**Background**
Survey firms map quarries, forests and power lines from sites with no runway. Multirotors land anywhere but cover too little ground. They need an electric lift-and-cruise camera aircraft of 2.5 m span: it rises vertically on lift rotors, then flies on its wing.

**Goals**
- Carry a 0.8 kg stabilised camera for 90 minutes at 20 m/s.
- Take-off mass 12.5 kg.
- Hover on 2,000 W. Peak lift 260 N, peak forward thrust 50 N.
- No more than a fifth of the airframe's vibration at hover speed may reach the camera.
- Land at up to 1 m/s sink and stand on a 15° slope.
- One person rigs it and changes batteries without tools. Nothing removed for transport may lock in a wrong place.
- Works cost below €9,000, without camera and batteries.

**Constraints**
- 150 aircraft a year.
- Packed pieces fit 1.6 × 0.6 × 0.5 m.
- Supply 44.4 V, from the operators' stock packs: 22.2 V, 22 Ah, 66 × 74 × 195 mm, 1.97 kg each.
- The camera has a 78 mm square flange, 4 mm thick, with four M3 holes on a 68 mm square. It hangs 154 mm below the flange's top face.
- Dry weather, 0 to 40 °C, wet grass on landing.
- The maker is a small unmanned-aircraft firm with machining, printing and assembly in house. The usual suppliers serve it: composite lay-up, casting, moulding, sheet metal, plastics forming, sheet cutting, wire goods and circuit boards.

---

## What the targets add up to

Two packs in series give 44.4 V and 977 Wh, and weigh 3.9 kg. My mass budget, still to be weighed, is:

- packs 4.0 kg, booms with lift drives 2.6 kg, wings 2.3 kg, fuselage 1.7 kg, camera 0.8 kg
- legs, tail, nose drive and avionics 0.6 kg each

That makes 13.8 kg, which is over the target. I size everything for it, a weight of 135 N.

The load cases are 65 N up at each of four lift motors, 50 N forward at the nose, and a 1 m/s landing.

## Where the rotors, propeller and tail can go

| Choice | Taken | Alternative | Why it loses |
|---|---|---|---|
| Lift rotors | four of 19 inch | four of 15 inch | 2.1 kW in hover even at 12.5 kg |
| Cruise propeller | nose | tail | 0.6 kg moves 1.3 m aft; the packs would have to move 0.2 m forward, into the camera bay |
| Tail | V, panels raised 40° | flat tailplane and fin | with the same half span of 326 mm, its tips would lie under the rear rotors, its mid-plane only 8 mm below the blades' |
| Large skins | formed ABS | carbon laminate | saves perhaps 0.6 kg, but means 900 hand lay-ups a year |
| Booms | removable arms | one fixed boom | a wing with its arms on is 1.03 m deep; the limit is 0.6 m |

Momentum theory gives 1.18 kW for 135 N on four 19-inch discs. At 60 % overall efficiency that is 1.96 kW at 15 °C.

The booms stand 860 mm apart, so the discs clear the fuselage by more than 120 mm. They clear the nose propeller's disc by about 25 mm.

The wing has about 0.63 m². At 20 m/s it needs a lift coefficient of 135 / (245 × 0.63) = 0.87, below the 1.2 or so at which its cambered section stalls. That puts the stall near 17 m/s, a margin to be tested.

## Carrying lift from boom to fuselage

Two carbon tubes, 25 and 12 mm, cross the fuselage, and the wings slide onto them. At full lift each boom pulls 130 N at 305 mm from the root. That is 39.7 N m, or 91 MPa if the 25 × 23 tube takes it all. The two diameters also stop a wing from going on reversed.

A printed hard point between wing tubes and boom holds four hanging posts. Two aluminium saddles are screwed hard against them. A rubber liner, squeezed from 2 to 1.5 mm, takes up the printed seats' scatter.

## An arm that comes off but cannot be swapped

Neighbouring rotors turn opposite ways, so an arm at the wrong corner would be dangerous. Each arm ends in a plug with a 34 mm nose, which carries the bending. A knurled collar only keeps it home. Two keys stand at 60, 90, 120 or 150° to each other, one angle for each corner. They enter 11 mm before home and the contacts 7 mm, so a wrong arm never connects.

The plug's 22 × 19 shank sees 65 N × 292 mm / 464 mm³ = 41 MPa, against a yield of about 275 MPa for 6061-T6. Fatigue at the sharp corner behind its rim isn't worked out; the corner needs a radius.

## Drives and control surfaces

| Axis | Needs | Has |
|---|---|---|
| Lift rotor | 0.9 N m in hover, 1.6 peak (28 A at 170 rpm/V) | 1,500 W motor, 50 A controller |
| Nose propeller | 1.5 N m peak (31 A at 200 rpm/V) | 1,400 W motor, 60 A controller |
| Aileron, tail flap | about 0.1 N m at 20 m/s and full travel | 0.6 N m rated |
| Camera | its own pan and tilt | bought gimbal motors |

Both motor types run on two 688 bearings. Each lift controller sits in a window under its arm, with its fins in the rotor's wash.

Servo arm and horn are both 22 mm long, so the servo's torque reaches the surface unchanged. The surfaces turn on a 1.5 mm steel wire in short brass bushes.

## Keeping the camera still and off the ground

Four gel mounts of 4 N/mm under 0.8 kg give 22 Hz. Hover is 4,550 rpm, or 76 Hz, so about a tenth of the vertical vibration passes. Rocking of the hanging camera still has to be worked out.

The legs are two 7075-T6 leaf springs, 4.76 mm thick, with feet 505 mm across and 425 mm along. I estimate 45 mm travel and 350 MPa at 1 m/s. The camera hangs 98 mm up, which leaves 53 mm. The nose propeller's tip, 85 mm up, keeps 40 mm.

## Pieces for 150 aircraft a year

| Pieces | Material | Process | What it asks of the shape |
|---|---|---|---|
| Fuselage shells, wing skins | ABS, 1.4 and 0.8 mm | vacuum-formed, routed | open halves with draft; the upturned tip is a separate piece |
| Cowl, hatches, fairings, tail panels, control surfaces, hard points | PA12 | laser-sintered | powder holes in closed bodies; ailerons spliced to fit the bed |
| Bulkheads, decks, ribs | birch plywood, 3 and 6 mm | laser-cut | flat, with tabs and slots |
| Battery tray | polycarbonate, 2 mm | laser-cut | flat |
| Spars, joiners, booms, arms | carbon tube | bought cut | round, constant section |
| Wing cores | XPS foam | bought cut | grooves open downward for leads |
| Couplings, motor mounts, spinner | aluminium 6061-T6 | turned, most also milled | round about one axis, before slots and flats |
| Saddles | aluminium 6061-T6 | milled | constant profile from flat bar |
| Legs | aluminium 7075-T6 | laser-cut, rolled | one 60 mm bend radius |
| Pushrods, hinge wires | stainless steel 304 | bent, cut | 2 and 1.5 mm wire |

The cost aim decides this table. Nothing needs a hard mould, and carbon laminate is bought only as tubes and propellers. The foam, glued to the wing skins all over, keeps the thin ABS from buckling.

## Leads, packs and the main switch

The packs stand side by side between stops, with 3 mm of play at each end. A fixed keeper and one strap hold them down. Main current runs through a 125 A fuse and a loop plug that serves as main switch. This plug is of the packs' type, so bare it would also fit a pack's socket and short it. A printed guard glued round it reaches 10 mm forward, past the 9 mm nose. It slides over the switch's own socket, which stands 12 mm out of the side frame, but meets a pack's flat face before the nose can enter. The power board then feeds each wing and the nose through its own fuse.

Wing leads connect themselves as the wing slides home: 57 A peak through 70 A contacts. They run on through the foam and the boom. The tail servos' leads are plugged by hand. Without a key they would also go in reversed, so each plug has a 6 mm tongue over its 5 mm pins, and the socket a slot for it on one side only. Beside the packs, the fixed leads lie outside the side frames, clear of the packs' way out.

## Building and servicing it

1. Join frames, decks, tray and leg sockets, then close the two shells round them.
2. Fit legs, nose motor and camera.
3. Thread hard point and ribs onto the wing tubes in a jig, lay the cores over the tubes, and glue on the skins.
4. Fit control surfaces, servos and booms, and build the arms.
5. Slide on wings, arms and tail, then packs, hatches and propellers.

In the field, plungers lock the wings, collars the arms, and thumb screws the tail panels and the two front hatches. A leg comes off with four screws.

## Check against the brief

| Target | Verdict |
|---|---|
| Span 2.5 m | met: each tip is 1.25 m out |
| Camera 0.8 kg and its flange | met: M3 threads on its 68 mm square, and an 82 mm opening for the 78 mm flange |
| Take-off mass 12.5 kg | missed: 13.8 kg estimated; carbon laminate skins would still leave 13.2 kg, so the buyer must be asked whether 13.8 kg will do |
| Hover on 2,000 W at 44.4 V | missed at 40 °C: thinner air makes it 2.04 kW, so the buyer must accept that or pay for carbon laminate skins (1.91 kW at 13.2 kg); at 15 °C to be tested; 1.96 kW estimated, almost no margin |
| Lift 260 N, thrust 50 N | to be tested; lift would be 1.9 times the weight |
| 90 minutes at 20 m/s | to be tested; about 103 min from the 680 Wh left after 3 min of hover and a 20 % reserve, if lift/drag is 12, drive efficiency 60 % and the electronics take 20 W |
| Vibration at most a fifth | to be tested; a tenth calculated, for vertical motion only |
| Landing at 1 m/s | to be tested |
| 15° slope | to be tested; it tips only at 33° backward, with the estimated centre of gravity, but the nylon feet may slide on wet grass; they need a friction of tan 15° = 0.27, or studs if a test shows less |
| Packed size | met: the fuselage is largest, 1.44 × 0.53 × 0.40 m of the 1.6 × 0.6 × 0.5 m allowed, with its propeller level and the 0.9 m joiner tubes drawn out |
| No tools | met: plungers, collars, thumb screws, a strap and hand plugs; no piece fitted to the fuselage exceeds 2.5 kg, but rigging by one person is to be tried |
| No wrong place | met for arms (keys), wings (unequal tubes, and a latch tongue below their axes), tail panels (pins 2.5 mm off the chord plane), the tail servos' plugs (reversed, the 6 mm tongue stops the 5 mm pins 1 mm short) and the main switch's loop plug (at a pack's socket, the 10 mm guard stops the 9 mm nose 1 mm short) |
| 0 to 40 °C | to be tested; controllers about 45 K over ambient in hover, so 85 °C at worst, which their rating must allow; the packs' capacity at 0 °C has to be measured |
| €9,000 | not costed, which must be done before release; formed skins, printed shells, laser-cut frames and bought tube serve it |

Weak spots that stay open:

- The ABS skins are part of the excess mass.
- Cooling openings and camera bay are unsealed, so this is no aircraft for rain. Rotor wash can also blow water in from wet grass, so the power board needs a protective coating.
- Hinge bushes and pushrod holes together leave each control surface about half a degree of play; flutter has to be ruled out before flight.
- All lift rotors share one bolt pattern, so their direction must be checked whenever one is replaced. Each direction needs a bolt circle of its own, which isn't in the model yet.
- In transition the current peaks at 146 A, above the main fuse's 125 A; the fuse bears that for the seconds needed, not continuously, so the autopilot must limit the overlap.
- No gust load was set; the wing needs a proof load before flight.

The model below keeps the ABS skins, which wait for the buyer's answer on mass.

design.py (build123d, millimetres) builds the pieces and their assembly, and ends with product, the parts list, where each made piece names the folder of its shop programs. Its other words: bodies: what moves as one, the first standing still; joins: how the copies of a body hold; joints: a tree, each at 0 in the pose drawn; loops: pins that close a linkage; cables: drawn only; order: each copy with the way it comes from, and how far; show: about six seconds of the product at work; yearly: how many are made in a year; spec: the ratings, loads, sizes and flows of such a product; drives: what moves each axis; tools: tool points with their payload; balances: it walks, flies, swims or balances. Part 1 of 4:

FILE: design.py
"""Electric lift-and-cruise camera aircraft: four lift rotors, a nose propeller and a V-tail. x runs to the left wing tip, y aft, z up."""

import functools
import math

from build123d import *


# ---- Stock and fits
PLY, TAB, TAB_PLAY = 3, 16, 0.2  # plywood of ribs and frames, its tabs and their play in a slot
THICK_PLY, THICK_SLOT = 6, 4.4  # of the firewall and of the first and last bulkheads, and the narrowest slot that the laser cuts in them
BOND, SLIP, FIT, SEAM = 0.05, 0.1, 0.25, 0.3  # glue line, play in a machined hole, play in a printed or laser-cut one, gap at a cover
M3_CLEAR, M4_CLEAR, M3_INSERT, M4_INSERT = 3.4, 4.5, 4, 5
SMALL_CLEAR, SMALL_PILOT, LARGE_CLEAR, LARGE_PILOT = 2.6, 1.7, 3.2, 2.3  # for 2.2 and 2.9 tapping screws
LARGE_WASHER, WIDE_WASHER = (9, 3.2, 0.8), (12, 4.3, 1)  # ISO 7093 M3 and M4, wherever a machine screw or nut would bear on plywood

# ---- Fuselage. Rows: y, half width, belly, back, height of the widest line, fullness of the section (0 is an ellipse)
HULL = [(-426, 29, 246, 304, 275, 0), (-405, 41, 234, 316, 275, 0), (-368, 54, 221, 330, 275, 0), (-316, 66, 211, 346, 276, 0.3),
        (-245, 81, 202, 364, 277, 1), (-170, 91, 197, 377, 279, 1.7), (-60, 95, 195, 386, 280, 2), (235, 95, 195, 386, 280, 2),
        (345, 81, 222, 382, 300, 1.3), (480, 60, 270, 378, 324, 0.7), (620, 46, 298, 378, 339, 0.3), (730, 40, 308, 380, 345, 0.1),
        (850, 33, 317, 378, 348, 0), (920, 23, 327, 371, 349, 0), (950, 10, 339, 359, 349, 0)]
SHELL = 1.4
COWL_Y, SHELL_FRONT, SHELL_REAR, TAIL_END = HULL[0][0], -316, 730, HULL[-1][0]
NOSE_Z, BACK_Z = 275, 386
TRIM_R = 9  # corners of the routed openings
HATCHES = (((-168, 350), (62, 371)), ((112, 369), (335, 361)), ((364, 370), (518, 367)))  # over packs, avionics and radios: ends of each sill, y and z
HATCH_SCREWS, HATCH_TONGUE, HATCH_GAP, HATCH_BOSS, LATCH_Z = (50, 124, 378), (30, 16), 0.5, 4.5, (382, 382, 377)
HATCH_GRIP, HATCH_TILT = (10, 24, 7, 3), 8  # a fin to lift a hatch by: from its screw, length, height, thickness; the tilt that frees its tongue
SILL_W, SILL_T, GASKET_T, GASKET_GAP = 5, 1.2, 1.5, 1.1  # a ledge under each hatch; its foam is squeezed by over a quarter
SILL_INSET = SHELL + GASKET_GAP + SILL_T  # of the ledge's underside
STRIP = (20, 0.5)  # width and thickness of the glass tape that laps the shells' seam from inside
CAMERA_BAY, AIR_OUTLET = (88, 13), (400, 36, 4)  # belly openings: length and depth; y, length and depth
RING_FRONT, RING_REAR, COWL_SCREW_Y = -330, -306, -323
FIREWALL_Y, BULKHEAD_Y, BULKHEAD_T = RING_REAR, (-183, 245, 342, 560), (THICK_PLY, PLY, PLY, THICK_PLY)  # front faces and thicknesses
FIREWALL_REAR, BULKHEAD_REAR = FIREWALL_Y + THICK_PLY, [y + t for y, t in zip(BULKHEAD_Y, BULKHEAD_T)]
FRAME_X, FRAME_TABS = 77, (244, 326)  # inner face of the side frames, heights of their tabs
FRAME_WINDOWS = [(-112, 285, 96, 74), (4, 290, 112, 84), (138, 268, 124, 50)]  # y, z, length, height
CHANNEL_X, CHANNEL_Z, CHANNEL_H = 85, 282, 24  # cable channel between side frame and shell
SIGNAL_HOLE = (94, 312, 12)  # y, z and diameter: from the autopilot into the channel
CAMERA_DECK_Z, AVIONICS_Z, POWER_DECK_Z, SHELF_Z = 234, 309, 244, 340  # undersides
AVIONICS_Y, AVIONICS_TABS, DECK_TAB_X = (108, 243), (126, 186), 24
TRAY_Z, TRAY_T, TRAY_FRONT, PAD = 213, 2, -38, (30, 190, 1)
BEARER_T, BEARER_W, BEARER_PILOT, TRAY_SCREW_X = 9, 130, 12.5, 14
STOP_X, STOP_W, STOP_H, PACK_PLAY = 40, 32, 8, 3  # lugs at both ends of the packs, and the packs' play between them
KEEPER_Y, KEEPER_EAR, PACK_TILT = 171, 16, 2.8  # a bar over the packs' rear ends; a pack is tipped so far to pass the front lugs
KEEPER_PLAY = (5, 4)  # beside and over the packs: pouch cells vary in size and swell with age, and the strap takes up the rest

# ---- Landing legs: two equal leaf springs. A foot gives 3.7 N/mm; at 1 m/s sink it travels 45 with 350 MPa in the leaf, and its skidding damps it
LEG_Z, LEG_T, LEG_W, LEG_TIP_W = 193, 4.76, 32, 12  # top of the leaf, and its section
LEG_FLAT, LEG_BEND_R, LEG_SPLAY, FOOT_R, FOOT_L = 46, 60, 45, 10, 20  # half its flat middle, inside radius, slope of a leg
LEG_CLAMPS, LEG_LUG, LEG_EAR = (72, 44), 12, (9, 6)  # pitch of the four screws, the square lug round each; ears that lie between the lugs
LEG_PAD, LEG_PAD_GAP = (14, LEG_W, 2), 1.7  # the leaf rocks on two squeezed rubber pads
LEG_SEAT, LEG_NOTCH, SEAT_LAP, SEAT_WALL, SEAT_BEAM = (92, 56), (62, 11), 6, 1.7, 5  # its socket's boss; length and depth of the shells' opening; lap, wall and cross beams

# ---- Wing, in its own frame: y along the chord, z = 0 the chord plane
WING_Z, INCIDENCE = 335, 2
ROOT_X, TIP_X = 125, 1140
ROOT_LE, ROOT_TE, TIP_LE, TIP_TE = -40, 315, 98, 273
WING_FOIL = (0.115, 0.03)  # thickness and camber inside the skin
SKIN, NOSE_TRIM = 0.8, 0.55
CORE_END, CORE_CHANNELS = 0.97, ((154, 184, 14), (104, 118, 11))  # share of the chord that the foam fills; y, y and top of the ways for leads
WINGLET = [(TIP_X + 2 * BOND, 0, 0, TIP_LE, TIP_TE), (1175, 1, 4, 104, 272), (1203, 6, 18, 119, 271), (1224, 17, 36, 149, 272),
           (1239, 33, 53, 198, 275), (1249, 55, 66, 266, 279)]  # x, z, bank, leading and trailing edge
FAIRING_FLARE, FAIRING_WALL = [(60, 3.6), (100, 1.5), (ROOT_X - 0.2, SKIN)], 3.3  # x and swell of the root fairing
MAIN_TUBE, REAR_TUBE, SPAR_TUBE = (90, 8.5, 27), (210, 6.5, 14), (132, 4, 14)  # y, z, outside diameter
MAIN_JOINER, REAR_JOINER, TUBE_WALL, JOINER_LEAD = 25, 12, 1, 0.6
MAIN_BORE, REAR_BORE = MAIN_JOINER + SLIP, REAR_JOINER + 2 * SLIP  # all sleeves are glued while they sit on the two mandrels of one jig, so wings interchange
RIB_X = (ROOT_X, 677, TIP_X - PLY)  # inboard faces
HARD_W, HARD_Y, HARD_WALL = 46, (22, 262), 2.4  # the boom's hard point
PLUG_Y, PLUG_Z, PLUG_FLANGE, PLUG_PITCH, PLUG_SHELL, PLUG_BODY = 169, 8, (39, 12.5, 1), 33.3, (25, 8), (25, 10, 11)  # 7W2 D-sub, shell size A
PLUG_POLE = 8  # its two power contacts lie so far from the middle, plus in front, with the signal contacts between them
PLUG_SEAT, PLUG_SPIGOT, PLUG_FLOAT = (46, 19, 10), (43, 16.5, 2.8), 0.8  # the spigot enters the root rib; the socket floats so far each way
LATCH_X, LATCH_Y, TONGUE_Z, TONGUE_T, TONGUE_W, TONGUE_HOLE = 111, 35, 1, 3.04, 14, 4.5
TONGUE_NOSE, TONGUE_RAMP, TONGUE_LAND = 11, 30, 0.25  # ahead of the hole, a ramp pushes the pin back as the wing comes home
LATCH_SEAT, LATCH_TRAVEL = TONGUE_Z - 16.5, 4  # the plunger's thread ends 1.5 under the tongue, and its pin stands 2.5 in it
PROBE_X, PROBE_Y, PROBE_Z, PROBE_D, PROBE_MOUNT_L, PROBE_LEAD_Y = -845, (5, 85), -15, 9, 48, 106
WINDOW_R = 2  # inside corners of the routed skins

# ---- Tail panel, in its own frame: x from the fuselage's axis along the panel. Rows: x, leading and trailing edge
TAIL_Z, DIHEDRAL, TAIL_FOIL, TAIL_EDGE, TAIL_WALL = 348, 40, (0.1, 0), 0.5, 0.9
TAIL = [(50, 743, 940), (220, 772, 940), (360, 796, 940), (393, 807, 940), (414, 830, 940), (426, 868, 940)]
TAIL_ROOT, TAIL_TIP, TAIL_ROUNDING = TAIL[0][0], TAIL[-1][0], (340, 370, 391, 407, 418)
TAIL_ROD_Y, TAIL_ROD_X, TAIL_ROD_D, TAIL_PIN_Y, TAIL_PIN = 800, (12, 250), 8, 868, (4, 24)
TAIL_PIN_Z, TAIL_LEAD = 2.5, 1.2  # the pin lies off the chord, so that a panel fits its own side only; lead-in of both mouths
TAIL_TONGUE_Y, TAIL_TONGUE, TAIL_SCREW_X, TAIL_PAD_Z = 772, (16, 14, 7), 59, -9.5
TAIL_PLUG_Y, TAIL_PLUG, TAIL_RIBS = 828, (12, 12, 6), (130, 250, 320)

# ---- Control surfaces: inner end, outer end, hinge line, horn, hinge lugs
AILERON = (680, TIP_X, 228, 760, (705, 840, 980, 1115))
FLAP = (TAIL_ROOT, 375, 890, 190, (75, 230, 352))
KNUCKLE, HINGE_GAP, HINGE_WIRE, LUG_W, END_GAP = 2.3, 0.5, 1.5, 8, 1
HINGE_BUSH, HINGE_BORE = (2, 1.55, 8), 2.2  # one bush beside each lug; between them the wire lies in an open groove
COVE_Y, COVE_FLANGE = AILERON[2] - KNUCKLE - HINGE_GAP, 10  # rear face of the aileron's web
BEVEL, FLAP_WALL, AILERON_SPLIT, SPLICE = 33, 0.9, 910, 8  # pushed down by hand, a surface stops on its bevel before its horn meets the skin
CRANK, ROD, ROD_D, ROD_X, LINK_HOLE, HORN_T = 22, 46, 2, -4, 2.05, 1.9  # arm and horn are equally long
HORN_TAB, HORN_COVER, HORN_KEYS, HORN_KEY_D = (8, 27), 1.1, (13, 21), 2.5  # the tab ends so far under the top skin; holes that the glue keys into
SERVO, SERVO_X, SERVO_Y, SERVO_DEPTH = (30, 30, 10), 5, -22.5, 6.4  # thin wing servo; its shaft lies so deep under the skin
SERVO_LUGS, LUG_T, LUG_BOSS, SERVO_LEAD_Y, SERVO_PLUG = ((20, -26.5), (20, 11.5)), 1.6, 5.5, -17, (8, 8, 3.5)
COVER, COVER_AT, COVER_T, COVER_SCREWS = (60, 52), (15, -7), 1.2, (52, 44)
BLISTER_Y, BLISTER_W, BLISTER_DEPTH, BLISTER_R, BLISTER_WALL = (-30, -13), 16, CRANK + 6, (18, 4), 1.4  # foot and knee of its ramp; radii of knee and flanks

# ---- Booms
BOOM_X, BOOM_Z, FRONT_Y, REAR_Y = 430, 307, -360, 595
BOOM_D, ARM_D, COUPLING_Y = 25, 30, (-24, 328)
SADDLE_Y, SADDLE_W, SADDLE_T, SADDLE_PITCH, SADDLE_LUG, SADDLE_WALL, CLAMP_GAP = (50, 245), 42, 12, 34, 10, 2, 0.5
BOOM_POST_L, LINER_W, LINER_T, LINER_GAP = 25, 10, 2, 1.5  # a saddle is screwed hard against two posts, and squeezes its rubber liner by a quarter
SADDLE_MOUTH, LINER_END = 26.5, -5  # two flats guide a saddle onto the boom; its liner ends below them
PYLON = [(-23, 14.5, 15, 2), (-10, 15, 20, 2.5), (4, 16.5, 27, 3.5), (30, 22, 28, 5), (50, 23, 28, 5), (150, 19, 27, 5), (245, 23, 25, 5), (280, 18, 23, 4.5),
         (303, 15.5, 21, 3.2), (327, 14.5, 15, 2)]  # y, half width, height over the boom's axis, fullness
BOOM_LEADS, BOOM_SLOT, PYLON_BAR, SPOUT_WALL = (165, 172), (30, 10), 10.4, 1.2
THREAD_D, THREAD_P = 28, 1  # coupling thread M28 x 1
SOCKET_L, SOCKET_FLOOR, SOCKET_BORE, SOCKET_THREAD, RELIEF = 40, 4, 23, 28, 3
SOCKET_SPIGOT, BOOM_PIN_Z, ARM_PIN_Z, CROSS_PIN, PIN_PLAY = 45, -25, 97, 4, 0.03  # glued laps; a dowel through each sets the motor upright and backs the glue
PLUG_NOSE, PLUG_RIM, PLUG_D, PLUG_BORE, PLUG_END = 6, (26.5, 4), 22, 19, 104  # the long nose carries the arm's bending; the collar only keeps it home
COLLAR_D, COLLAR_Z, COLLAR_THREAD, COLLAR_KNURL = 33, (22, 48), 29, (24, 44)
KEY_Z, KEY_D, KEY_L, KEY_PRESS = 30.5, 3, 4, 0.03  # the keys enter 11 from home, the contacts 7
CORNER_CODES = {"Left front": 60, "Left rear": 90, "Right front": 120, "Right rear": 150}  # angle between an arm's two keys: it fits no other socket
CONNECTOR_FLANGE, CONNECTOR_L, CONNECTOR_PINS, CLOCK_Z = (22, 1), 13, 7, (-4, 13)  # a pin in socket and plug clocks each half by its keyway
SEAL, SEAL_BORE, SEAL_LEAD = (26, 1.5), 28.8, 0.8  # an O-ring in the thread's relief, squeezed by a fifth, keeps the collar from shaking loose
FERRULE_Z, FERRULE_TIP, FERRULE_ROOM = (73, 89, 124), 25, 25  # tip, shoulder, end of the spigot; bore of the spigot
MOUNT_Y, MOUNT_SEAT, MOUNT_FLAT, MOUNT_BORE, MOUNT_HOLE = (-24, 40, 65), (36, -3), (26, -8), (21, 32), 10  # end, shoulder, spigot; y and z of each flat
MOUNT_SCREW = (16.5, 52)  # x of the heads' seats in the pod's neck, and y
POD_R, POD_Z, POD_ROUND, POD_WALL, POD_MOUTH, POD_SCREW_Y, POD_SEAT = 39, (-19, 27), 15, 1.4, 35.2, 19, -11.5
POD_NECK = [(16, 33, -18, 24), (34, 25, -17.5, 21.5), (46, 19, -17, 18.5), (56, 16.8, -16.5, 16.8), (64, 16.2, -16.2, 16.2)]  # y, half width, bottom, top
LIFT_MOTOR, LIFT_BOLTS, LIFT_SEAT = (67, 31), 25, 48  # bell and height; 4 x M4 on a 25 circle; seat of the rotor
HUB_D, HUB_T, HUB_BOLTS, HUB_PILOT, HUB_PLATE_T = 24, 8, 15, 6, 1.9  # 4 x M3 on a 15 circle
LIFT_BLADE = [(9, 17, 8, 0.4, 0), (24, 19, 16, 0.3, 0), (45, 35, 20, 0.14, -5), (75, 48, 16, 0.09, -8), (115, 46, 12, 0.08, -6),
              (165, 36, 9, 0.08, -3), (210, 24, 7, 0.08, -1), (234, 14, 6, 0.09, -1), (241, 7, 6, 0.12, -3)]  # radius, chord, pitch, thickness, sweep
CONTROLLER, CONTROLLER_Y, CONTROLLER_EAR, CONTROLLER_SCREWS = (22, 58, 14), 104, (12, 76, 2), 68  # it sits in a window under the arm
CONTROLLER_FINS, CRADLE_L, CRADLE_WALL = (6, 1.2, 9), 78, 1.2  # count, thickness, height: 78 cm2 in the rotor's wash, 45 K in hover

# ---- Nose drive
PROP_Y, PROP_HUB, PROP_ANGLE, SHAFT_D = -440, (24, 16), 20, 8
NOSE_BLADE = [(9, 15, 20, 0.55, 0), (28, 17, 40, 0.35, 0), (55, 26, 36, 0.16, 0), (90, 29, 24, 0.11, 0), (130, 25, 17, 0.09, 0),
              (170, 16, 13, 0.09, 0), (190, 6, 12, 0.14, -1)]
SPINNER = [(26, 0), (19.8, 29), (3.2, 57.5)]  # radius and height of its ogive
SPINNER_ROOM, SPINNER_SLOT = [(24.7, 3), (18.4, 29), (9, 46)], (20, 20, 6.35)
BACKPLATE_T, SPIGOT_T = 4, 2.5
NOSE_MOTOR, NOSE_BOLTS, NOSE_SHAFT = (50, 56), 30, 34.5  # bell and length; 4 x M4 on a 30 circle; M8 adapter
MOTOR_PLATE_T, POST_D, POST_L, POST_TAP, POSTS = 3.04, 8, 44, 10, (58, 34)
SPACER = (8, 4.3, THICK_PLY)  # in the firewall, between two wide washers: the screws clamp metal to metal
NOSE_CONTROLLER, NOSE_CONTROLLER_Z = (62, 30, 14), 315

# ---- Supply, avionics and camera
PACK, PACK_Y, PACK_PLUG_Z, PACK_LOOP = (66, 195, 74), -15, 264, (20, 38, 18, 1.5)  # the packs stand on edge; width, length, height and thickness of the pull loop
POWER_PLUG, POWER_PLUG_L, POWER_PITCH, POWER_GRIP = (30, 15), 20, 14, 0.06  # QS8, two poles
SWITCH_GUARD = (10, 12, 1.6)  # reach ahead of the loop plug's face, lap on its body, wall: it meets a pack's face before the plug's nose can enter
BACKUP, BACKUP_Y = (30, 48, 14), 134
STRAP_Y, STRAP_W, STRAP_T = 42, 20, 1.2
FUSE, FUSE_FOOT, FUSE_PITCH, FUSE_Z = (44, 22, 22), (61, 4), 53, 221  # holder; length and height of its foot
ISOLATOR_Y, ISOLATOR_Z, ISOLATOR_X, ISOLATOR_WINDOW = 222, 298.5, (70, 92), (38, 21)
BOARD, BOARD_R, BOARD_Y, BOARD_HOLES, STANDOFF_L = (110, 80, 1.6), 3, 294, (100, 70), 10
PADS = {"pack +": (38, -25), "pack -": (-38, -25), "left +": (30, 33.5), "left -": (37.2, 33.5), "right +": (-30, 33.5), "right -": (-37.2, 33.5),
        "nose +": (3.6, 33.5), "nose -": (-3.6, 33.5), "regulator": (-46, 12), "camera": (-46, -4), "autopilot": (-8, -33)}
AUTOPILOT, AUTOPILOT_Y, DAMPER, DAMPER_PITCH = (45, 82, 22), 153, (12, 4), (30, 66)
REGULATOR, RECEIVER, MODULE_X, MODULE_Y = (30, 50, 13), (22, 40, 10), 50, 137
RADIO, RADIO_Y, SHELF_SLOT_Y, GNSS, GNSS_Y = (30, 52, 12), 414, 452, (50, 16), 486
ARMING_Y, SWITCH_PANEL = 180, 2
CAMERA_Y, BUFFER, BUFFER_STUD, BUFFER_PITCH, GIMBAL_PLATE_T = -242, 15, 10, (100, 64), 3.42
GIMBAL_FLANGE, GIMBAL_BOLTS, PAN_D, PAN_L, BALL_R, BALL_DROP, YOKE_T = (78, 4), 68, 56, 58, 42, 54, 10

BASE, TOP = (Align.CENTER, Align.CENTER, Align.MIN), (Align.CENTER, Align.CENTER, Align.MAX)
CUT, KEEP = Mode.SUBTRACT, Mode.INTERSECT
UP, DOWN = (0, 0, 0), (180, 0, 0)
AFT, FORE, OUTBOARD = (-90, 0, 0), (90, 0, 0), (0, 90, 0)  # turns that point z that way
WING = Location((0, 0, WING_Z), (-INCIDENCE, 0, 0))
PANEL = Location((0, 0, TAIL_Z), (0, -DIHEDRAL, 0))
BOOM = Location((BOOM_X, 0, BOOM_Z))


# ---- Curves and bodies that several pieces share
def along(rows, s):
    """The row at s, on curves through the given rows that never overshoot them."""
    rates = [[(v - u) / (b[0] - a[0]) for u, v in zip(a, b)] for a, b in zip(rows, rows[1:])]
    slopes = [rates[0], *([2 * p * q / (p + q) if p * q > 0 else 0 for p, q in zip(a, b)] for a, b in zip(rates, rates[1:])), rates[-1]]
    k = min(max(sum(r[0] <= s for r in rows) - 1, 0), len(rows) - 2)
    h = rows[k + 1][0] - rows[k][0]
    t = (s - rows[k][0]) / h
    return [(1 + 2 * t) * (1 - t) ** 2 * a + t * (1 - t) ** 2 * h * p + t * t * (3 - 2 * t) * b + t * t * (t - 1) * h * q
            for a, b, p, q in zip(rows[k], rows[k + 1], slopes[k], slopes[k + 1])][1:]


def stations(a, b, step=15):
    count = max(round((b - a) / step), 4)
    return [a + (b - a) * k / count for k in range(count + 1)]


def spline(points, tangents=None):
    return Edge.make_spline(points, tangents, parameters=list(range(len(points))))


def closed(*edges):
    """The face inside these edges, with straight lines across the gaps between them."""
    outline = []
    for a, b in zip(edges, edges[1:] + edges[:1]):
        outline += [a, Edge.make_line(a @ 1, b @ 0)] if (a @ 1 - b @ 0).length > 1e-5 else [a]
    return Face(Wire(outline))


def lofted(faces):
    return Solid.make_loft([f.outer_wire() for f in faces], ruled=len(faces) == 2)


def block(x, y, z):
    """A box between these pairs of coordinates."""
    return Solid.make_box(x[1] - x[0], y[1] - y[0], z[1] - z[0], Plane((x[0], y[0], z[0])))


def rod_x(x, y, z, d):
    return Solid.make_cylinder(d / 2, x[1] - x[0], Plane((x[0], y, z), z_dir=(1, 0, 0)))


def turned(profile):
    """Half a section through the z axis, from (radius, z) corners."""
    return Face(Wire.make_polygon([(r, 0, z) for r, z in profile]))


def corners(x, y):
    return [(i * x / 2, j * y / 2) for j in (-1, 1) for i in (-1, 1)]


def bolt_circle(d):
    return corners(d / math.sqrt(2), d / math.sqrt(2))


def handed(part, side):
    return part if side > 0 else mirror(part, Plane.YZ)


def hull_row(y, inset=0):
    """Half width, belly, back, widest line, and the powers of x and z: flanks are flat, back and belly keep their draft."""
    (wide, low, high, mid, full), ahead = along(HULL, y), along(HULL, y + 1)
    return [v + way * inset * math.hypot(1, a - v) for v, a, way in zip((wide, low, high), ahead, (-1, 1, -1))] + [mid, 2 + full / 10, 2 + 1.2 * full]


def hull_point(y, angle, inset=0):
    """On the fuselage at y, so many degrees round from its back."""
    wide, low, high, mid, m, n = hull_row(y, inset)
    s, c, r = math.sin(math.radians(angle)), math.cos(math.radians(angle)), 1
    for _ in range(12):
        r *= (abs(r * s) ** m + abs(r * c) ** n) ** (-2 / (m + n))
    return Vector(wide * r * s, y, mid + r * c * (high - mid if c > 0 else mid - low))


def hull_height(x, y, side, inset):
    wide, low, high, mid, m, n = hull_row(y, inset)
    return mid + ((high if side > 0 else low) - mid) * (1 - (x / wide) ** m) ** (1 / n)


def hull_side(y, inset=0, side=1):
    return spline([hull_point(y, side * 9 * k, inset) for k in range(21)], [Vector(side, 0, 0), Vector(-side, 0, 0)])


def hull_section(y, inset=0):
    return Face(Wire([Edge.make_spline([hull_point(y, 180 + 9 * k, inset) for k in range(40)], periodic=True, parameters=list(range(41)))]))


@functools.cache
def hull(y0, y1, inset=0, step=15):
    return lofted([hull_section(y, inset) for y in stations(y0, y1, step)])


def hull_width(y, z, inset):
    """Half the width at a height above the widest line."""
    wide, _, high, mid, m, n = hull_row(y, inset)
    return wide * (1 - ((z - mid) / (high - mid)) ** n) ** (1 / m)


@functools.cache
def hull_layer(y0, y1, outer, inner=None, side=1):
    """A sheet between two insets that follows the back (1) or the belly (-1). Without an inner face it is solid."""
    arc = lambda y, inset: spline([hull_point(y, 90 - 90 * side + 9 * k, inset) for k in range(-9, 10)])
    return lofted([closed(arc(y, outer), *([arc(y, inner).reversed()] if inner else [])) for y in stations(y0, y1)])


def foil_z(le, te, y, side, foil):
    """Height of a four-digit NACA section's upper (1) or lower (-1) side."""
    u = (y - le) / (te - le)
    half = 5 * foil[0] * (0.2969 * math.sqrt(u) - 0.126 * u - 0.3516 * u ** 2 + 0.2843 * u ** 3 - 0.1036 * u ** 4)
    camber = foil[1] * (1 - ((u - 0.4) / (0.4 if u < 0.4 else 0.6)) ** 2)
    return (camber + side * half) * (te - le)


def foil_side(x, le, te, side, out, foil, end=1):
    """One side of the section at x, moved outward by out, back to that share of the chord."""
    point = lambda u: Vector(x, le + u * (te - le), foil_z(le, te, le + u * (te - le), side, foil))
    points = [Vector(x, le - out, 0)]
    for u in (end * (k / 16) ** 2 for k in range(1, 17)):
        way = (point(u + 1e-6) - point(u)).normalized()
        points.append(point(u) + side * out * (Vector(0, -way.Z, way.Y) if u < end else Vector(0, 0, 1)))
    return spline(points)


def foil_section(x, le, te, out, foil, end=1):
    return closed(foil_side(x, le, te, 1, out, foil, end), foil_side(x, le, te, -1, out, foil, end).reversed())


def wing_plan(x):
    share = (x - ROOT_X) / (TIP_X - ROOT_X)
    return ROOT_LE + share * (TIP_LE - ROOT_LE), ROOT_TE + share * (TIP_TE - ROOT_TE)


def tail_plan(x):
    return along(TAIL, x)


def wing_z(x, y, side, out=SKIN):
    return foil_z(*wing_plan(x), y, side, WING_FOIL) + side * out


def tail_z(x, y, side, out=TAIL_EDGE):
    return foil_z(*tail_plan(x), y, side, TAIL_FOIL) + side * out


def wing_room(x0, x1, end=0.92):
    """The inside of the wing, less the glue line."""
    return lofted([foil_section(x, *wing_plan(x), -BOND, WING_FOIL, end) for x in (x0, x1)])


def tail_body(xs, out, end=1, setback=0):
    return lofted([foil_section(x, tail_plan(x)[0] + setback, tail_plan(x)[1], out, TAIL_FOIL, end) for x in xs])


class Surface:
    """Where a control surface's hinge and servo lie. The hinge runs just under the top skin; arm, rod and horn form a parallelogram."""

    def __init__(self, sizes, height, plan, carrier):
        self.x0, self.x1, self.y, self.horn_x, self.lugs = sizes
        self.height, self.plan, self.carrier = height, plan, carrier
        self.slope = (height(self.x1, self.y, 1) - height(self.x0, self.y, 1)) / (self.x1 - self.x0)
        self.hinge = Location((self.horn_x, self.y, self.axis_z(self.horn_x)), (0, -math.degrees(math.atan(self.slope)), 0))
        x, front = self.horn_x + COVER_AT[0], COVER_AT[1] - COVER[1] / 2
        a, b = (self.z(x, front - ROD + y, -1) for y in (0, COVER[1]))
        drop = a - (b - a) * front / COVER[1] + SERVO_DEPTH
        self.shaft = Vector(0, -math.sqrt(ROD ** 2 - drop ** 2), drop)
        self.servo = self.hinge * Location(self.shaft, (math.degrees(math.atan((b - a) / COVER[1])), 0, 0))
        self.arm = self.hinge * Location(self.shaft)
        self.rod = self.arm * Location((0, 0, -CRANK), (math.degrees(math.asin(-drop / ROD)), 0, 0))

    def axis_z(self, x):
        return self.height(self.x0, self.y, 1) - KNUCKLE + self.slope * (x - self.x0)

    def z(self, x, aft, side):
        """Height of the skin over the hinge's axis, so far aft of it."""
        return self.height(x, self.y + aft, side) - self.axis_z(x)


ON_WING, ON_TAIL = Surface(AILERON, wing_z, wing_plan, WING), Surface(FLAP, tail_z, tail_plan, PANEL)
COVER_HOLES = [(COVER_AT[0] + x, COVER_AT[1] + y) for x, y in corners(*COVER_SCREWS)]
TUBES = (MAIN_TUBE, REAR_TUBE, SPAR_TUBE)
SLEEVE_END = BOOM_X + HARD_W / 2 - HARD_WALL
LEG_Y = [y + 3 + LEG_NOTCH[0] / 2 for y in BULKHEAD_REAR[:2]]
LEGS = [Pos(0, y, LEG_Z) for y in LEG_Y]
LEG_KNEE = Pos(LEG_FLAT, 0, -LEG_T - LEG_BEND_R) * Rot(0, LEG_SPLAY, 0) * Pos(0, 0, LEG_BEND_R + LEG_T / 2)  # where the bend ends; x runs down the leg
LEG_REACH = (LEG_Z + LEG_KNEE.position.Z - FOOT_R) / math.sin(math.radians(LEG_SPLAY))
FUSE_HOLES = [(-FUSE_PITCH / 2, FUSE_Z), (FUSE_PITCH / 2, FUSE_Z)]
PACK_Z, PACK_X, TRAY_W = TRAY_Z + TRAY_T + PAD[2], (PACK[0] + PAD[2]) / 2, 2 * PACK[0] + PAD[2]
BEARER_Y = [PACK_Y + PACK[1] / 2 + k * (PACK[1] / 2 + PACK_PLAY + BEARER_T / 2) for k in (-1, 0, 1)]
STRIPS = {"Nose strip": (FIREWALL_REAR, BULKHEAD_Y[0], 1), "Back strip": (BULKHEAD_REAR[3], SHELL_REAR - 19, 1),  # from, to, back or belly
          "Belly strip": (LEG_Y[0] + LEG_NOTCH[0] / 2 + SEAT_LAP, BULKHEAD_Y[1], -1), "Waist strip": (AIR_OUTLET[0] + AIR_OUTLET[1] / 2, BULKHEAD_Y[3], -1),
          "Tail strip": (BULKHEAD_REAR[3], SHELL_REAR - 19, -1)}
HATCH_SEATS = [Pos(0, y, z) for y, z in zip(HATCH_SCREWS, LATCH_Z)]
SADDLE_HOLES = [(x, y) for y in SADDLE_Y for x in (-SADDLE_PITCH / 2, SADDLE_PITCH / 2)]
BOOM_POSTS = [BOOM * Pos(x, y, -CLAMP_GAP) for x, y in SADDLE_HOLES]


def in_wing(y, z):
    """y and z in the aircraft of a line along the wing."""
    return tuple((WING * Pos(0, y, z)).position)[1:]


def cowl_screw(angle):
    at = hull_point(COWL_SCREW_Y, angle)
    normal = (hull_point(COWL_SCREW_Y, angle + 1) - hull_point(COWL_SCREW_Y, angle - 1)).cross(hull_point(COWL_SCREW_Y + 1, angle) - hull_point(COWL_SCREW_Y - 1, angle))
    return Location(Plane(at, z_dir=normal)) * Pos(0, 0, -0.2)


COWL_SCREWS = [cowl_screw(angle) for angle in (45, 135, 225, 315)]


# ---- Fuselage
def hatch_outline(sill):
    """A hatch opening from the side."""
    with BuildSketch() as outline:
        Polygon(*sill, (sill[1][0], BACK_Z + 30), (sill[0][0], BACK_Z + 30), align=None)
        fillet(outline.vertices(), TRIM_R)
    return outline.sketch


def sill_z(k, y):
    (y0, z0), (y1, z1) = HATCHES[k]
    return z0 + (z1 - z0) * (y - y0) / (y1 - y0)


def hatch_way(k):
    """The clear opening inside a hatch's ledge, from above."""
    ys = stations(HATCHES[k][0][0] + SILL_W, HATCHES[k][1][0] - SILL_W, 40)
    edge = lambda side: spline([Vector(side * (hull_width(y, sill_z(k, y) + 2 * HATCH_GAP, SHELL) - SILL_W), y) for y in ys[::side]])
    with BuildSketch() as way:
        add(closed(edge(1), edge(-1)))
        fillet(way.vertices(), TRIM_R + SILL_W)
    return way.sketch


def leg_notch(k):
    """The belly's opening for a leg socket, from the side."""
    ends = [LEG_Y[k] - LEG_NOTCH[0] / 2, LEG_Y[k] + LEG_NOTCH[0] / 2]
    with BuildSketch() as notch:
        Polygon(*((y, LEG_Z - 30) for y in ends), *((y, hull_row(y)[1] + LEG_NOTCH[1]) for y in ends[::-1]), align=None)
        fillet(notch.vertices(), TRIM_R)
    return notch.sketch


def seam_openings():
    """What is routed out of both shells across their seam, from the side."""
    with BuildSketch() as openings:
        add([*map(hatch_outline, HATCHES), leg_notch(0), leg_notch(1)])
        for y, length, depth in ((CAMERA_Y, CAMERA_BAY[0] + TRIM_R, CAMERA_BAY[1] + 4), AIR_OUTLET):
            with Locations((y, hull_row(y)[1] + depth)):
                RectangleRounded(length, 40, TRIM_R, align=(Align.CENTER, Align.MAX))
    return openings.sketch


def side_openings(side):
    """Holes in a shell for the wing tubes, the wing's leads and, on the left, the isolator."""
    with BuildSketch() as openings:
        for y, z, d in (MAIN_TUBE, REAR_TUBE):
            with Locations(in_wing(y, z)):
                Circle(d / 2 + SLIP)
        with Locations(in_wing(PLUG_Y, PLUG_Z)):
            SlotOverall(28, 14)
        if side > 0:
            with Locations((ISOLATOR_Y, ISOLATOR_Z)):
                RectangleRounded(*ISOLATOR_WINDOW, 6)
    return openings.sketch


def make_shell(side):
    with BuildPart() as shell:
        add(lofted([closed(hull_side(y), hull_side(y, SHELL).reversed()) for y in stations(SHELL_FRONT, SHELL_REAR)]))
        for openings in (seam_openings(), side_openings(side)):
            extrude(Plane.YZ.offset(-1) * openings, 120, dir=(1, 0, 0), mode=CUT)
    return handed(shell.part, side)


def make_seam_strip(y0, y1, side):  # laid in epoxy as the shells are closed
    half, outer = STRIP[0] / 2, SHELL + 2 * BOND
    arc = lambda y, inset: Edge.make_three_point_arc(*(Vector(x, y, hull_height(abs(x), y, side, inset)) for x in (-half, 0, half)))
    with BuildPart() as strip:
        add(lofted([closed(arc(y, outer), arc(y, outer + STRIP[1]).reversed()) for y in stations(y0 + SEAM, y1 - SEAM)]))
    return strip.part


def make_cowl():
    with BuildPart() as cowl:
        add(hull(COWL_Y, SHELL_FRONT - SEAM))
        add(hull(COWL_Y - 1, SHELL_FRONT + 1, SHELL), mode=CUT)
        with BuildSketch(Plane.XY.offset(NOSE_Z)):  # chin inlet for cooling air
            with Locations((0, COWL_Y + 35)):
                SlotOverall(36, 14)
        extrude(amount=-70, mode=CUT)
        with Locations(COWL_SCREWS):
            Cylinder(SMALL_CLEAR / 2, 8, mode=CUT)
            Cylinder(2.4, 2, align=BASE, mode=CUT)
    return cowl.part


def make_nose_ring():  # joins the shells' front edges and carries the cowl
    with BuildPart() as ring:
        add(hull(RING_FRONT, RING_REAR, SHELL + 3 * BOND))
        add(hull(RING_FRONT - 1, RING_REAR + 1, SHELL + 2), mode=CUT)
        with Locations([screw * Pos(0, 0, -2.4) for screw in COWL_SCREWS]):
            Cylinder(3.2, 5.5, align=TOP)
            Cylinder(SMALL_PILOT / 2, 14, mode=CUT)
    return ring.part


def hatch_span(k):
    return HATCHES[k][0][0] - 2 * SILL_W, HATCHES[k][1][0] + 2 * SILL_W


def make_hatch(k):  # a tongue at one end, a screw and a fin to lift it by at the other
    span, inward = hatch_span(k), -1 if k else 1
    edge = HATCHES[k][k > 0][0]
    under = lambda start: block((-HATCH_TONGUE[0] / 2, HATCH_TONGUE[0] / 2), sorted((edge + inward * start, edge + inward * HATCH_TONGUE[1])), (NOSE_Z, BACK_Z))
    gap, length, high, thick = HATCH_GRIP
    front = HATCH_SCREWS[k] + (gap if k else -gap - length)
    back = lambda y, z: (y, hull_row(y)[2] + z)
    outline = offset(hatch_outline(HATCHES[k]), -HATCH_GAP)
    with BuildSketch(Plane.YZ) as fin:
        Polygon(back(front, -SHELL / 2), back(front + length, -SHELL / 2), back(front + length - 2, high), back(front + high + 2, high), align=None)
        fillet(fin.vertices().sort_by(Axis.Y)[2:], 4)
    with BuildPart() as hatch:
        add(hull_layer(*span, 0, SHELL))
        extrude(Plane.YZ * outline, 120, both=True, mode=KEEP)
        add((hull_layer(*span, SHELL / 2, SILL_INSET + 2) & under(0)) - (hull_layer(*span, -1, SILL_INSET + 2 * BOND) & block((-30, 30), (edge - SILL_W - 1, edge + SILL_W + 1), (0, BACK_Z + 2))))
        extrude(fin.sketch, thick / 2, both=True)
        with Locations((0, HATCH_SCREWS[k], LATCH_Z[k])):
            Cylinder(6, HATCH_BOSS, align=BASE)
            Cylinder(M3_CLEAR / 2, 20, mode=CUT)
        if k == 1:
            with Locations((0, ARMING_Y, BACK_Z + 0.5)):
                Cylinder(9, SWITCH_PANEL, align=TOP)
                Cylinder(6.1, 20, mode=CUT)
    return hatch.part


def make_sill(k):  # glued inside the shells round a hatch opening; its ledge carries gasket and hatch
    outline = hatch_outline(HATCHES[k])
    rim, rebate = offset(outline, SILL_W), hull_layer(*hatch_span(k), -1, SHELL + GASKET_GAP) & extrude(Plane.YZ * outline, 120, both=True)
    way = hatch_way(k)
    with BuildPart() as sill:
        add(hull_layer(*hatch_span(k), SHELL + 2 * BOND, SILL_INSET))
        extrude(Plane.YZ * rim, 120, both=True, mode=KEEP)
        extrude(way, 2 * BACK_Z, both=True, mode=CUT)
        add(rebate, mode=CUT)
    return sill.part


def make_gasket(k):  # foam tape on the ledge, drawn unsqueezed
    outline, way = offset(hatch_outline(HATCHES[k]), -2 * HATCH_GAP), offset(hatch_way(k), HATCH_GAP)
    with BuildPart() as gasket:
        add(hull_layer(*hatch_span(k), SHELL + GASKET_GAP - GASKET_T, SHELL + GASKET_GAP))
        extrude(Plane.YZ * outline, 120, both=True, mode=KEEP)
        extrude(way, 2 * BACK_Z, both=True, mode=CUT)
    return gasket.part


def make_latch_block():  # stands on the main sleeve and takes the screws of the two front hatches
    y, z = in_wing(*MAIN_TUBE[:2])
    with BuildPart() as latch:
        add(block((-7, 7), (HATCH_SCREWS[0] - 7, HATCH_SCREWS[1] + 7), (LATCH_Z[0] - 9, LATCH_Z[0])))
        add(block((-7, 7), (y - 12, y + 12), (z + 8, BACK_Z - SHELL - 2 * BOND)))
        add(rod_x((-10, 10), y, z, MAIN_TUBE[2] + FIT), mode=CUT)
        add(rod_x((-10, 10), y, LATCH_Z[0] - 17, 14), mode=CUT)
        with Locations(HATCH_SEATS[:2]):
            Cylinder(M3_INSERT / 2, 7.5, align=TOP, mode=CUT)
    return latch.part


def make_hatch_post():  # stands on the shelf and takes the radio hatch's screw
    high = LATCH_Z[2] - SHELF_Z - PLY
    with BuildPart() as post:
        revolve(turned([(0, 0), (8, 0), (8, 2), (4.5, 8), (4.5, high), (0, high)]), Axis.Z)
        with Locations((0, 0, high)):
            Cylinder(M3_INSERT / 2, 7.5, align=TOP, mode=CUT)
    return post.part


def frame_outline(front, rear):
    """The fuselage's inside at a plywood frame's smaller face, drawn in x and height."""
    y = min(front, rear, key=lambda v: hull_row(v)[0])
    return Plane.XZ.offset(-y).to_local_coords(hull_section(y, SHELL + 2 * BOND))


def deck_slots(z, high):
    """For the tabs of a deck that rests at z."""
    with BuildSketch() as slots:
        with Locations([(x, z - TAB_PLAY / 2) for x in (-DECK_TAB_X, DECK_TAB_X)]):
            Rectangle(TAB + TAB_PLAY, high, align=(Align.CENTER, Align.MIN))
    return slots.sketch


def make_firewall():
    with BuildPart() as wall:
        with BuildSketch():
            add(frame_outline(FIREWALL_Y, FIREWALL_REAR))
            add(deck_slots(CAMERA_DECK_Z, THICK_SLOT), mode=CUT)
            with Locations((0, NOSE_Z)):
                Circle(18, mode=CUT)
                with GridLocations(*POSTS, 2, 2):
                    Circle((SPACER[0] + TAB_PLAY) / 2, mode=CUT)
                with GridLocations(92, 0, 2, 1):
                    Circle(8, mode=CUT)
        extrude(amount=THICK_PLY / 2, both=True)
    return wall.part


def make_bulkhead(k):
    opening = [(0, 312, 124, 92, 24), (0, 332, 140, 160, 14), (0, 298, 104, 62, 20), (0, 358, 40, 18, 8)][k]  # x, z, width, height, corner
    slot = THICK_SLOT if BULKHEAD_T[k] == THICK_PLY else PLY + TAB_PLAY
    decks = [[(CAMERA_DECK_Z, slot)], [(TRAY_Z, TRAY_T + TAB_PLAY), (POWER_DECK_Z, slot)], [(POWER_DECK_Z, slot), (SHELF_Z, slot)], [(SHELF_Z, slot)]][k]
    with BuildPart() as bulkhead:
        with BuildSketch():
            add(frame_outline(BULKHEAD_Y[k], BULKHEAD_REAR[k]))
            with Locations(opening[:2]):
                RectangleRounded(*opening[2:], mode=CUT)
            add([deck_slots(*deck) for deck in decks], mode=CUT)
            if k < 2:
                with Locations([(s * (FRAME_X + PLY + (TAB_PLAY - slot) / 2), z) for s in (-1, 1) for z in FRAME_TABS]):
                    Rectangle(slot, TAB / 2 + TAB_PLAY, mode=CUT)
            if k == 0:  # the cable channels pass its edges
                with Locations([(s * (FRAME_X + PLY + 10), CHANNEL_Z) for s in (-1, 1)]):
                    RectangleRounded(20, CHANNEL_H, 3, mode=CUT)
                with Locations(FUSE_HOLES):
                    Circle(LARGE_CLEAR / 2, mode=CUT)
            if k == 1:
                with Locations((-CHANNEL_X, CHANNEL_Z), (CHANNEL_X, CHANNEL_Z)):
                    SlotOverall(CHANNEL_H + 2, 6, rotation=90, mode=CUT)
                with Locations((0, sill_z(1, BULKHEAD_REAR[1]) - SILL_W - BOND)):  # the rear sill rests on its horns
                    Rectangle(4 * FRAME_X, 40, align=(Align.CENTER, Align.MIN), mode=CUT)
            if k == 3:
                with Locations((-28, SHELF_Z - 15), (28, SHELF_Z - 15)):
                    Circle(6, mode=CUT)
        extrude(amount=BULKHEAD_T[k] / 2, both=True)
    return bulkhead.part


def make_side_frame():  # lengthwise stiffener, drawn in y and height
    y0, y1 = BULKHEAD_REAR[0], BULKHEAD_Y[1]
    top, bottom = ([Vector(y, hull_height(FRAME_X + PLY, y, side, SHELL + 2 * BOND)) for y in stations(y0, y1)] for side in (1, -1))
    under_sill = [Vector(y, hull_height(FRAME_X + PLY, y, 1, SILL_INSET + BOND)) for y in stations(y0 - 1, HATCHES[0][1][0] + SILL_W + 1)]
    with BuildPart() as frame:
        with BuildSketch():
            add(closed(spline(bottom), spline(top[::-1])))
            add(closed(spline(under_sill), Edge.make_line((under_sill[-1].X, BACK_Z), (y0 - 1, BACK_Z))), mode=CUT)
            with Locations(SIGNAL_HOLE[:2]):
                Circle(SIGNAL_HOLE[2] / 2, mode=CUT)
            for y, length in zip((y0, y1), BULKHEAD_T):
                with Locations([(y, z) for z in FRAME_TABS]):
                    Rectangle(2 * length, TAB / 2)
            for y, z, length, height in FRAME_WINDOWS:
                with Locations((y, z)):
                    RectangleRounded(length, height, 16, mode=CUT)
            for y, z, d in (MAIN_TUBE, REAR_TUBE):
                with Locations(in_wing(y, z)):
                    Circle((d + FIT) / 2, mode=CUT)
            with Locations(in_wing(PLUG_Y, PLUG_Z)):
                SlotOverall(30, 16, mode=CUT)
            with Locations([(y, AVIONICS_Z + PLY / 2) for y in AVIONICS_TABS]):
                Rectangle(TAB + TAB_PLAY, PLY + TAB_PLAY, mode=CUT)
            with Locations((ISOLATOR_Y, ISOLATOR_Z)):
                Rectangle(POWER_PLUG[0] + TAB_PLAY, POWER_PLUG[1] + TAB_PLAY, mode=CUT)
        extrude(amount=PLY / 2, both=True)
    return frame.part


def deck_tabs(*ys, length=PLY):
    with BuildSketch() as tabs:
        with Locations([(x, y) for x in (-DECK_TAB_X, DECK_TAB_X) for y in ys]):
            Rectangle(TAB, 2 * length)
    return tabs.sketch


def make_camera_deck():
    y0, y1 = FIREWALL_REAR, BULKHEAD_Y[0]
    with BuildPart() as deck:
        with BuildSketch():
            Polygon((-50, y0), (50, y0), (59, y0 + 20), (59, y1), (-59, y1), (-59, y0 + 20), align=None)
            add(deck_tabs(y0, y1, length=THICK_PLY))
            with Locations((0, CAMERA_Y)):
                RectangleRounded(GIMBAL_FLANGE[0] + 4, GIMBAL_FLANGE[0] + 4, 4, mode=CUT)
                with GridLocations(*BUFFER_PITCH, 2, 2):
                    Circle(M4_CLEAR / 2, mode=CUT)
        extrude(amount=PLY)
    return deck.part


def make_avionics_deck():
    y0, y1 = AVIONICS_Y
    with BuildPart() as deck:
        with BuildSketch():
            with Locations((0, (y0 + y1) / 2)):
                Rectangle(2 * FRAME_X, y1 - y0)
            with Locations([(0, y) for y in AVIONICS_TABS]):
                Rectangle(2 * (FRAME_X + PLY), TAB)
            with Locations((0, y1 - 22)):
                RectangleRounded(120, 24, 10, mode=CUT)
            with Locations((0, AUTOPILOT_Y)):
                RectangleRounded(36, 44, 10, mode=CUT)
        extrude(amount=PLY)
    return deck.part


def make_power_deck():
    y0, y1 = BULKHEAD_REAR[1], BULKHEAD_Y[2]
    with BuildPart() as deck:
        with BuildSketch():
            with Locations((0, (y0 + y1) / 2)):
                Rectangle(BOARD[0] + 4, y1 - y0)
            add(deck_tabs(y0, y1))
            with Locations((0, BOARD_Y)):
                RectangleRounded(80, 60, 14, mode=CUT)
                with GridLocations(*BOARD_HOLES, 2, 2):
                    Circle(M3_CLEAR / 2, mode=CUT)
        extrude(amount=PLY)
    return deck.part


def make_shelf():  # carries the radio and the satellite receiver
    y0, y1 = BULKHEAD_REAR[2], BULKHEAD_Y[3]
    with BuildPart() as shelf:
        with BuildSketch():
            with Locations((0, (y0 + y1) / 2)):
                Rectangle(2 * DECK_TAB_X + TAB + 8, y1 - y0)
            add([deck_tabs(y0), deck_tabs(y1, length=THICK_PLY)])
            with Locations((0, SHELF_SLOT_Y)):
                RectangleRounded(44, 20, 8, mode=CUT)
            with Locations((0, y1 - 25)):
                RectangleRounded(44, 28, 12, mode=CUT)
        extrude(amount=PLY)
    return shelf.part


def make_tray():
    rear = BULKHEAD_Y[1]
    with BuildPart() as tray:
        with BuildSketch():
            with Locations((0, (TRAY_FRONT + rear) / 2)):
                RectangleRounded(TRAY_W, rear - TRAY_FRONT, 6)
            add(deck_tabs(rear))
            for a, b in zip(BEARER_Y, BEARER_Y[1:]):
                with Locations((0, (a + b) / 2)):
                    RectangleRounded(30, b - a - 30, 12, mode=CUT)
            with Locations((0, (BEARER_Y[-1] + rear) / 2)):
                RectangleRounded(TRAY_W - 36, rear - BEARER_Y[-1] - 28, 12, mode=CUT)
            with Locations([(x, y) for x in (-STOP_X, STOP_X) for y in BEARER_Y[::2]]):
                Rectangle(STOP_W + TAB_PLAY, BEARER_T + TAB_PLAY, mode=CUT)
            with Locations([(x, y) for x in (-TRAY_SCREW_X, TRAY_SCREW_X) for y in BEARER_Y[::2]]):
                Circle(LARGE_CLEAR / 2, mode=CUT)
        extrude(amount=TRAY_T)
    return tray.part

def make_bearer(stop):  # floor timber under the tray, drawn in x and height. Those at the packs' ends stand up through it as stops
    with BuildPart() as bearer:
        with BuildSketch():
            add(frame_outline(BEARER_Y[1] - BEARER_T / 2, BEARER_Y[1] + BEARER_T / 2))
            with Locations((0, TRAY_Z)):
                Rectangle(BEARER_W, 40, align=(Align.CENTER, Align.MAX), mode=KEEP)
            with Locations((0, hull_height(STRIP[0] / 2, BEARER_Y[1], -1, SHELL + 3 * BOND + STRIP[1]))):
                Rectangle(STRIP[0] + 2 * SEAM, 10, align=(Align.CENTER, Align.MAX), mode=CUT)
            if stop:
                with Locations([(x, PACK_Z + STOP_H) for x in (-STOP_X, STOP_X)]):
                    RectangleRounded(STOP_W, PACK_Z + STOP_H - TRAY_Z + 4, 2, align=(Align.CENTER, Align.MAX))
        extrude(amount=BEARER_T / 2, both=True)
        if stop:
            with Locations([Location((x, TRAY_Z, 0), AFT) for x in (-TRAY_SCREW_X, TRAY_SCREW_X)]):
                Cylinder(LARGE_PILOT / 2, BEARER_PILOT, align=TOP, mode=CUT)
    return bearer.part


def make_pack_keeper():  # under the avionics deck: holds the packs' rear ends down and together. Drawn in x and height
    under, half = PACK_Z + PACK[2] + KEEPER_PLAY[1], TRAY_W / 2 + KEEPER_PLAY[0]
    with BuildPart() as keeper:
        with BuildSketch():
            with Locations((0, AVIONICS_Z)):
                Rectangle(2 * FRAME_X, AVIONICS_Z - under + KEEPER_EAR, align=(Align.CENTER, Align.MAX))
            with Locations((0, under)):
                RectangleRounded(2 * half, 2 * KEEPER_EAR, 3, align=(Align.CENTER, Align.MAX), mode=CUT)
        extrude(amount=BEARER_T / 2, both=True)
    return keeper.part


def make_pad(size):
    with BuildPart() as pad:
        with BuildSketch():
            RectangleRounded(*size[:2], 4)
        extrude(amount=size[2])
    return pad.part


def make_leg_socket(k):  # closes the belly's opening, is glued to both shells and the bulkhead ahead, and holds a leaf between four lugs
    front, y, rear, notch = BULKHEAD_REAR[k], LEG_Y[k], LEG_Y[k] + LEG_SEAT[1] / 2 - 3.5, leg_notch(k)
    span, ribs = (front - 5, y + LEG_NOTCH[0] / 2 + SEAT_LAP + 5), (LEG_Z, hull_row(y)[1] + LEG_NOTCH[1] + 1)
    lap, plug = offset(notch, SEAT_LAP), offset(notch, -SEAM)
    ledge = hull_layer(*span, -1, SHELL + 2 * BOND, -1) - extrude(Plane.YZ * plug, 120, both=True)
    with BuildPart() as room:
        add(hull_layer(*span, SHELL + 2 * BOND + SEAT_WALL, side=-1))
        add([block((x - 2, x + 2), (front, rear), ribs) for x in (-LEG_CLAMPS[0] / 2, LEG_CLAMPS[0] / 2)], mode=CUT)
        add([block((-FRAME_X, FRAME_X), beam, ribs) for beam in ((span[0], front + SEAT_BEAM), (rear, rear + SEAT_BEAM))], mode=CUT)
        add([block((x - LEG_LUG / 2, x + LEG_LUG / 2), (y + at - LEG_LUG / 2 + 1, y + at + LEG_LUG / 2 - 1), ribs) for x, at in corners(*LEG_CLAMPS)], mode=CUT)
    with BuildPart() as socket:
        add(hull_layer(*span, 0, side=-1))
        extrude(Plane.YZ * lap, 120, both=True, mode=KEEP)
        with BuildSketch(Plane(LEGS[k] * Pos(0, 0, LEG_PAD_GAP))):
            RectangleRounded(*LEG_SEAT, 6)
        extrude(amount=ribs[1] - LEG_Z)
        add(ledge, mode=CUT)
        add(room.part, mode=CUT)
        split(bisect_by=Plane.XZ.offset(-front), keep=Keep.BOTTOM)
        with Locations(LEGS[k] * Pos(0, 0, LEG_PAD_GAP + 2)):
            Box(LEG_CLAMPS[0] - LEG_LUG - 4, LEG_SEAT[1] - 8, 30, align=BASE, mode=CUT)
        with BuildSketch(Plane(LEGS[k] * Pos(0, 0, -LEG_T))):
            with GridLocations(*LEG_CLAMPS, 2, 2):
                RectangleRounded(LEG_LUG, LEG_LUG - 2 * SEAM, 1.5)
        extrude(amount=LEG_T + LEG_PAD_GAP + 1)
        with Locations([LEGS[k] * Pos(*at, -LEG_T) for at in corners(*LEG_CLAMPS)]):
            Cylinder(M4_INSERT / 2, 9.5, align=BASE, mode=CUT)
    return socket.part


def leg_middle():
    """The flat middle of a leaf, from above."""
    with BuildSketch() as middle:
        Rectangle(2 * LEG_FLAT, LEG_W)
        with GridLocations(LEG_CLAMPS[0] - LEG_LUG - LEG_EAR[0] - 2 * SEAM, 0, 2, 1):
            RectangleRounded(LEG_EAR[0], LEG_W + 2 * LEG_EAR[1], 1.5)
        fillet(middle.vertices().filter_by(lambda v: abs(v.X) < LEG_CLAMPS[0] / 2 and abs(abs(v.Y) - LEG_W / 2) < 0.1), 1.5)
    return middle.sketch


def leg_taper():
    """One straight leg, from the end of its bend."""
    with BuildSketch() as taper:
        Polygon((0, -LEG_W / 2), (LEG_REACH, -LEG_TIP_W / 2), (LEG_REACH, LEG_TIP_W / 2), (0, LEG_W / 2), align=None)
    return taper.sketch


def make_leg():
    middle, taper = leg_middle(), leg_taper()
    with BuildPart() as leg:
        with BuildSketch(Plane.YZ.offset(LEG_FLAT)):
            Rectangle(LEG_W, LEG_T, align=(Align.CENTER, Align.MAX))
        revolve(axis=Axis((LEG_FLAT, 0, -LEG_T - LEG_BEND_R), (0, 1, 0)), revolution_arc=LEG_SPLAY)
        extrude(LEG_KNEE * taper, LEG_T / 2, both=True)
        mirror(about=Plane.YZ)
        extrude(middle, LEG_T, dir=(0, 0, -1))
    return leg.part


def make_leg_strap():  # holds a leaf against its pad
    with BuildPart() as strap:
        with BuildSketch():
            SlotCenterToCenter(LEG_CLAMPS[1], LEG_LUG + 2, rotation=90)
            with GridLocations(0, LEG_CLAMPS[1], 1, 2):
                Circle(M4_CLEAR / 2, mode=CUT)
        extrude(amount=LEG_T)
    return strap.part


def make_foot():  # a nylon skid, which lets the leaf spread. x runs down the leg
    taper = offset(leg_taper(), FIT / 2, kind=Kind.INTERSECTION)
    with BuildPart() as foot:
        Sphere(FOOT_R, rotation=OUTBOARD)
        Cone(FOOT_R - 0.2, FOOT_R - 0.8, FOOT_L, rotation=(0, -90, 0), align=BASE)
        extrude(Pos(-LEG_REACH - FIT / 2, 0) * taper, (LEG_T + FIT) / 2, both=True, mode=CUT)
    return foot.part


def make_plug_seat(play=SEAM, spigot=True):  # a root connector is screwed to it from outside; the flange's face is z = 0
    with BuildPart() as seat:
        Box(*PLUG_SEAT, align=TOP)
        if spigot:
            Box(*PLUG_SPIGOT, align=BASE)
        for wide, high, deep in (PLUG_FLANGE, PLUG_BODY):
            with Locations((0, 0, -deep)):
                Box(wide + 2 * play, high + 2 * play, 2 * PLUG_SEAT[2], align=BASE, mode=CUT)
        with GridLocations(PLUG_PITCH, 0, 2, 1):
            Cylinder(LARGE_PILOT / 2, PLUG_SEAT[2], align=TOP, mode=CUT)
    return seat.part


def make_root_fairing(side):  # fills the corner between fuselage and wing; holds the wing's socket and latch
    face, seat = FAIRING_FLARE[-1][0], LATCH_SEAT
    with BuildPart() as fairing:
        add(lofted([foil_section(x, *wing_plan(x), out, WING_FOIL) for x, out in FAIRING_FLARE]))
        add(lofted([foil_section(x, *wing_plan(x), -0.4, WING_FOIL, 0.9) for x in (FAIRING_FLARE[0][0] - 1, face - FAIRING_WALL)]), mode=CUT)
        add(block((LATCH_X - TONGUE_NOSE - 3, face - 1), (LATCH_Y - 10, LATCH_Y + 10), (seat + 2, TONGUE_Z + 6)))
        with Locations((LATCH_X, LATCH_Y, seat)):
            Cylinder(8, 4, align=BASE)
            Cylinder(4.15, 20, align=BASE, mode=CUT)
        add(block((LATCH_X - 8, ROOT_X), (LATCH_Y - 6.6, LATCH_Y + 6.6), (seat + 4, seat + 8.2)), mode=CUT)  # the latch nut's slot
        add(block((LATCH_X - TONGUE_NOSE - 1, ROOT_X), (LATCH_Y - TONGUE_W / 2 - SEAM, LATCH_Y + TONGUE_W / 2 + SEAM), (TONGUE_Z - SEAM, TONGUE_Z + TONGUE_T + SEAM)), mode=CUT)
        add([rod_x((0, ROOT_X), y, z, d + FIT) for y, z, d in (MAIN_TUBE, REAR_TUBE)], mode=CUT)
        with Locations(Plane((face - FAIRING_WALL, PLUG_Y, PLUG_Z), (0, 1, 0), (1, 0, 0))):
            add(make_plug_seat(PLUG_FLOAT, spigot=False))
            Box(PLUG_FLANGE[0] + 2 * PLUG_FLOAT, PLUG_FLANGE[1] + 2 * PLUG_FLOAT, 2 * FAIRING_WALL, align=BASE, mode=CUT)
        add(hull(ROOT_LE - 40, ROOT_TE + 30, -0.1).moved(WING.inverse()), mode=CUT)
    return handed(fairing.part, side)


# ---- Wing
def skin_outline():
    """From above, with the aileron's gap."""
    with BuildSketch() as outline:
        Polygon((ROOT_X, ROOT_LE - NOSE_TRIM), (TIP_X, TIP_LE - NOSE_TRIM), (TIP_X, TIP_TE), (ROOT_X, ROOT_TE), align=None)
        with Locations((AILERON[0], COVE_Y)):
            RectangleRounded(TIP_X, 100, WINDOW_R, align=Align.MIN, mode=CUT)
    return outline.sketch


def probe_footprint(out=0):
    """The probe's mount passes through the skin into a pocket of the core."""
    with BuildSketch() as footprint:
        with Locations((-PROBE_X, wing_plan(-PROBE_X)[0] + 7 + PROBE_MOUNT_L / 2)):
            SlotOverall(PROBE_MOUNT_L + 2 * out, PROBE_D + 5 + 2 * out, rotation=90)
    return footprint.sketch


def skin_windows(side):
    """Openings in a lower skin."""
    with BuildSketch() as windows:
        with Locations(tuple((ON_WING.servo * Pos(*COVER_AT, -SERVO_DEPTH)).position)[:2]):
            RectangleRounded(COVER[0] + 1, COVER[1] + 1, 3.5)
        with Locations([(BOOM_X, (WING.inverse() * post * Pos(0, 0, BOOM_D / 2 + 4)).position.Y) for post in BOOM_POSTS[::2]]):
            SlotCenterToCenter(SADDLE_PITCH, PYLON_BAR + 1)
        with Locations((BOOM_X, sum(BOOM_LEADS) / 2)):
            SlotOverall(*BOOM_SLOT, rotation=90)
        if side < 0:
            add(probe_footprint(SEAM))
    return windows.sketch


def make_skin(side, upper):
    way = 1 if upper else -1
    with BuildPart() as skin:
        add(lofted([closed(foil_side(x, *wing_plan(x), way, SKIN, WING_FOIL), foil_side(x, *wing_plan(x), way, 0, WING_FOIL).reversed()) for x in (ROOT_X, TIP_X)]))
        extrude(skin_outline(), 40, both=True, mode=KEEP)
        if not upper:
            extrude(skin_windows(side), 40, both=True, mode=CUT)
    return handed(skin.part, side)


def lightening(x, y0, y1):
    """A round-ended hole along a rib's camber line."""
    middle = lambda y: Vector(y, (wing_z(x, y, 1) + wing_z(x, y, -1)) / 2)
    d = min(round(min(wing_z(x, y, 1, 0) - wing_z(x, y, -1, 0) for y in (y0 + 4, y1 - 4))) - 8, y1 - y0 - 2)
    a, b = middle(y0 + d / 2), middle(y1 - d / 2)
    with BuildSketch() as hole:
        SlotCenterPoint((a + b) / 2, b, d)
    return hole.sketch
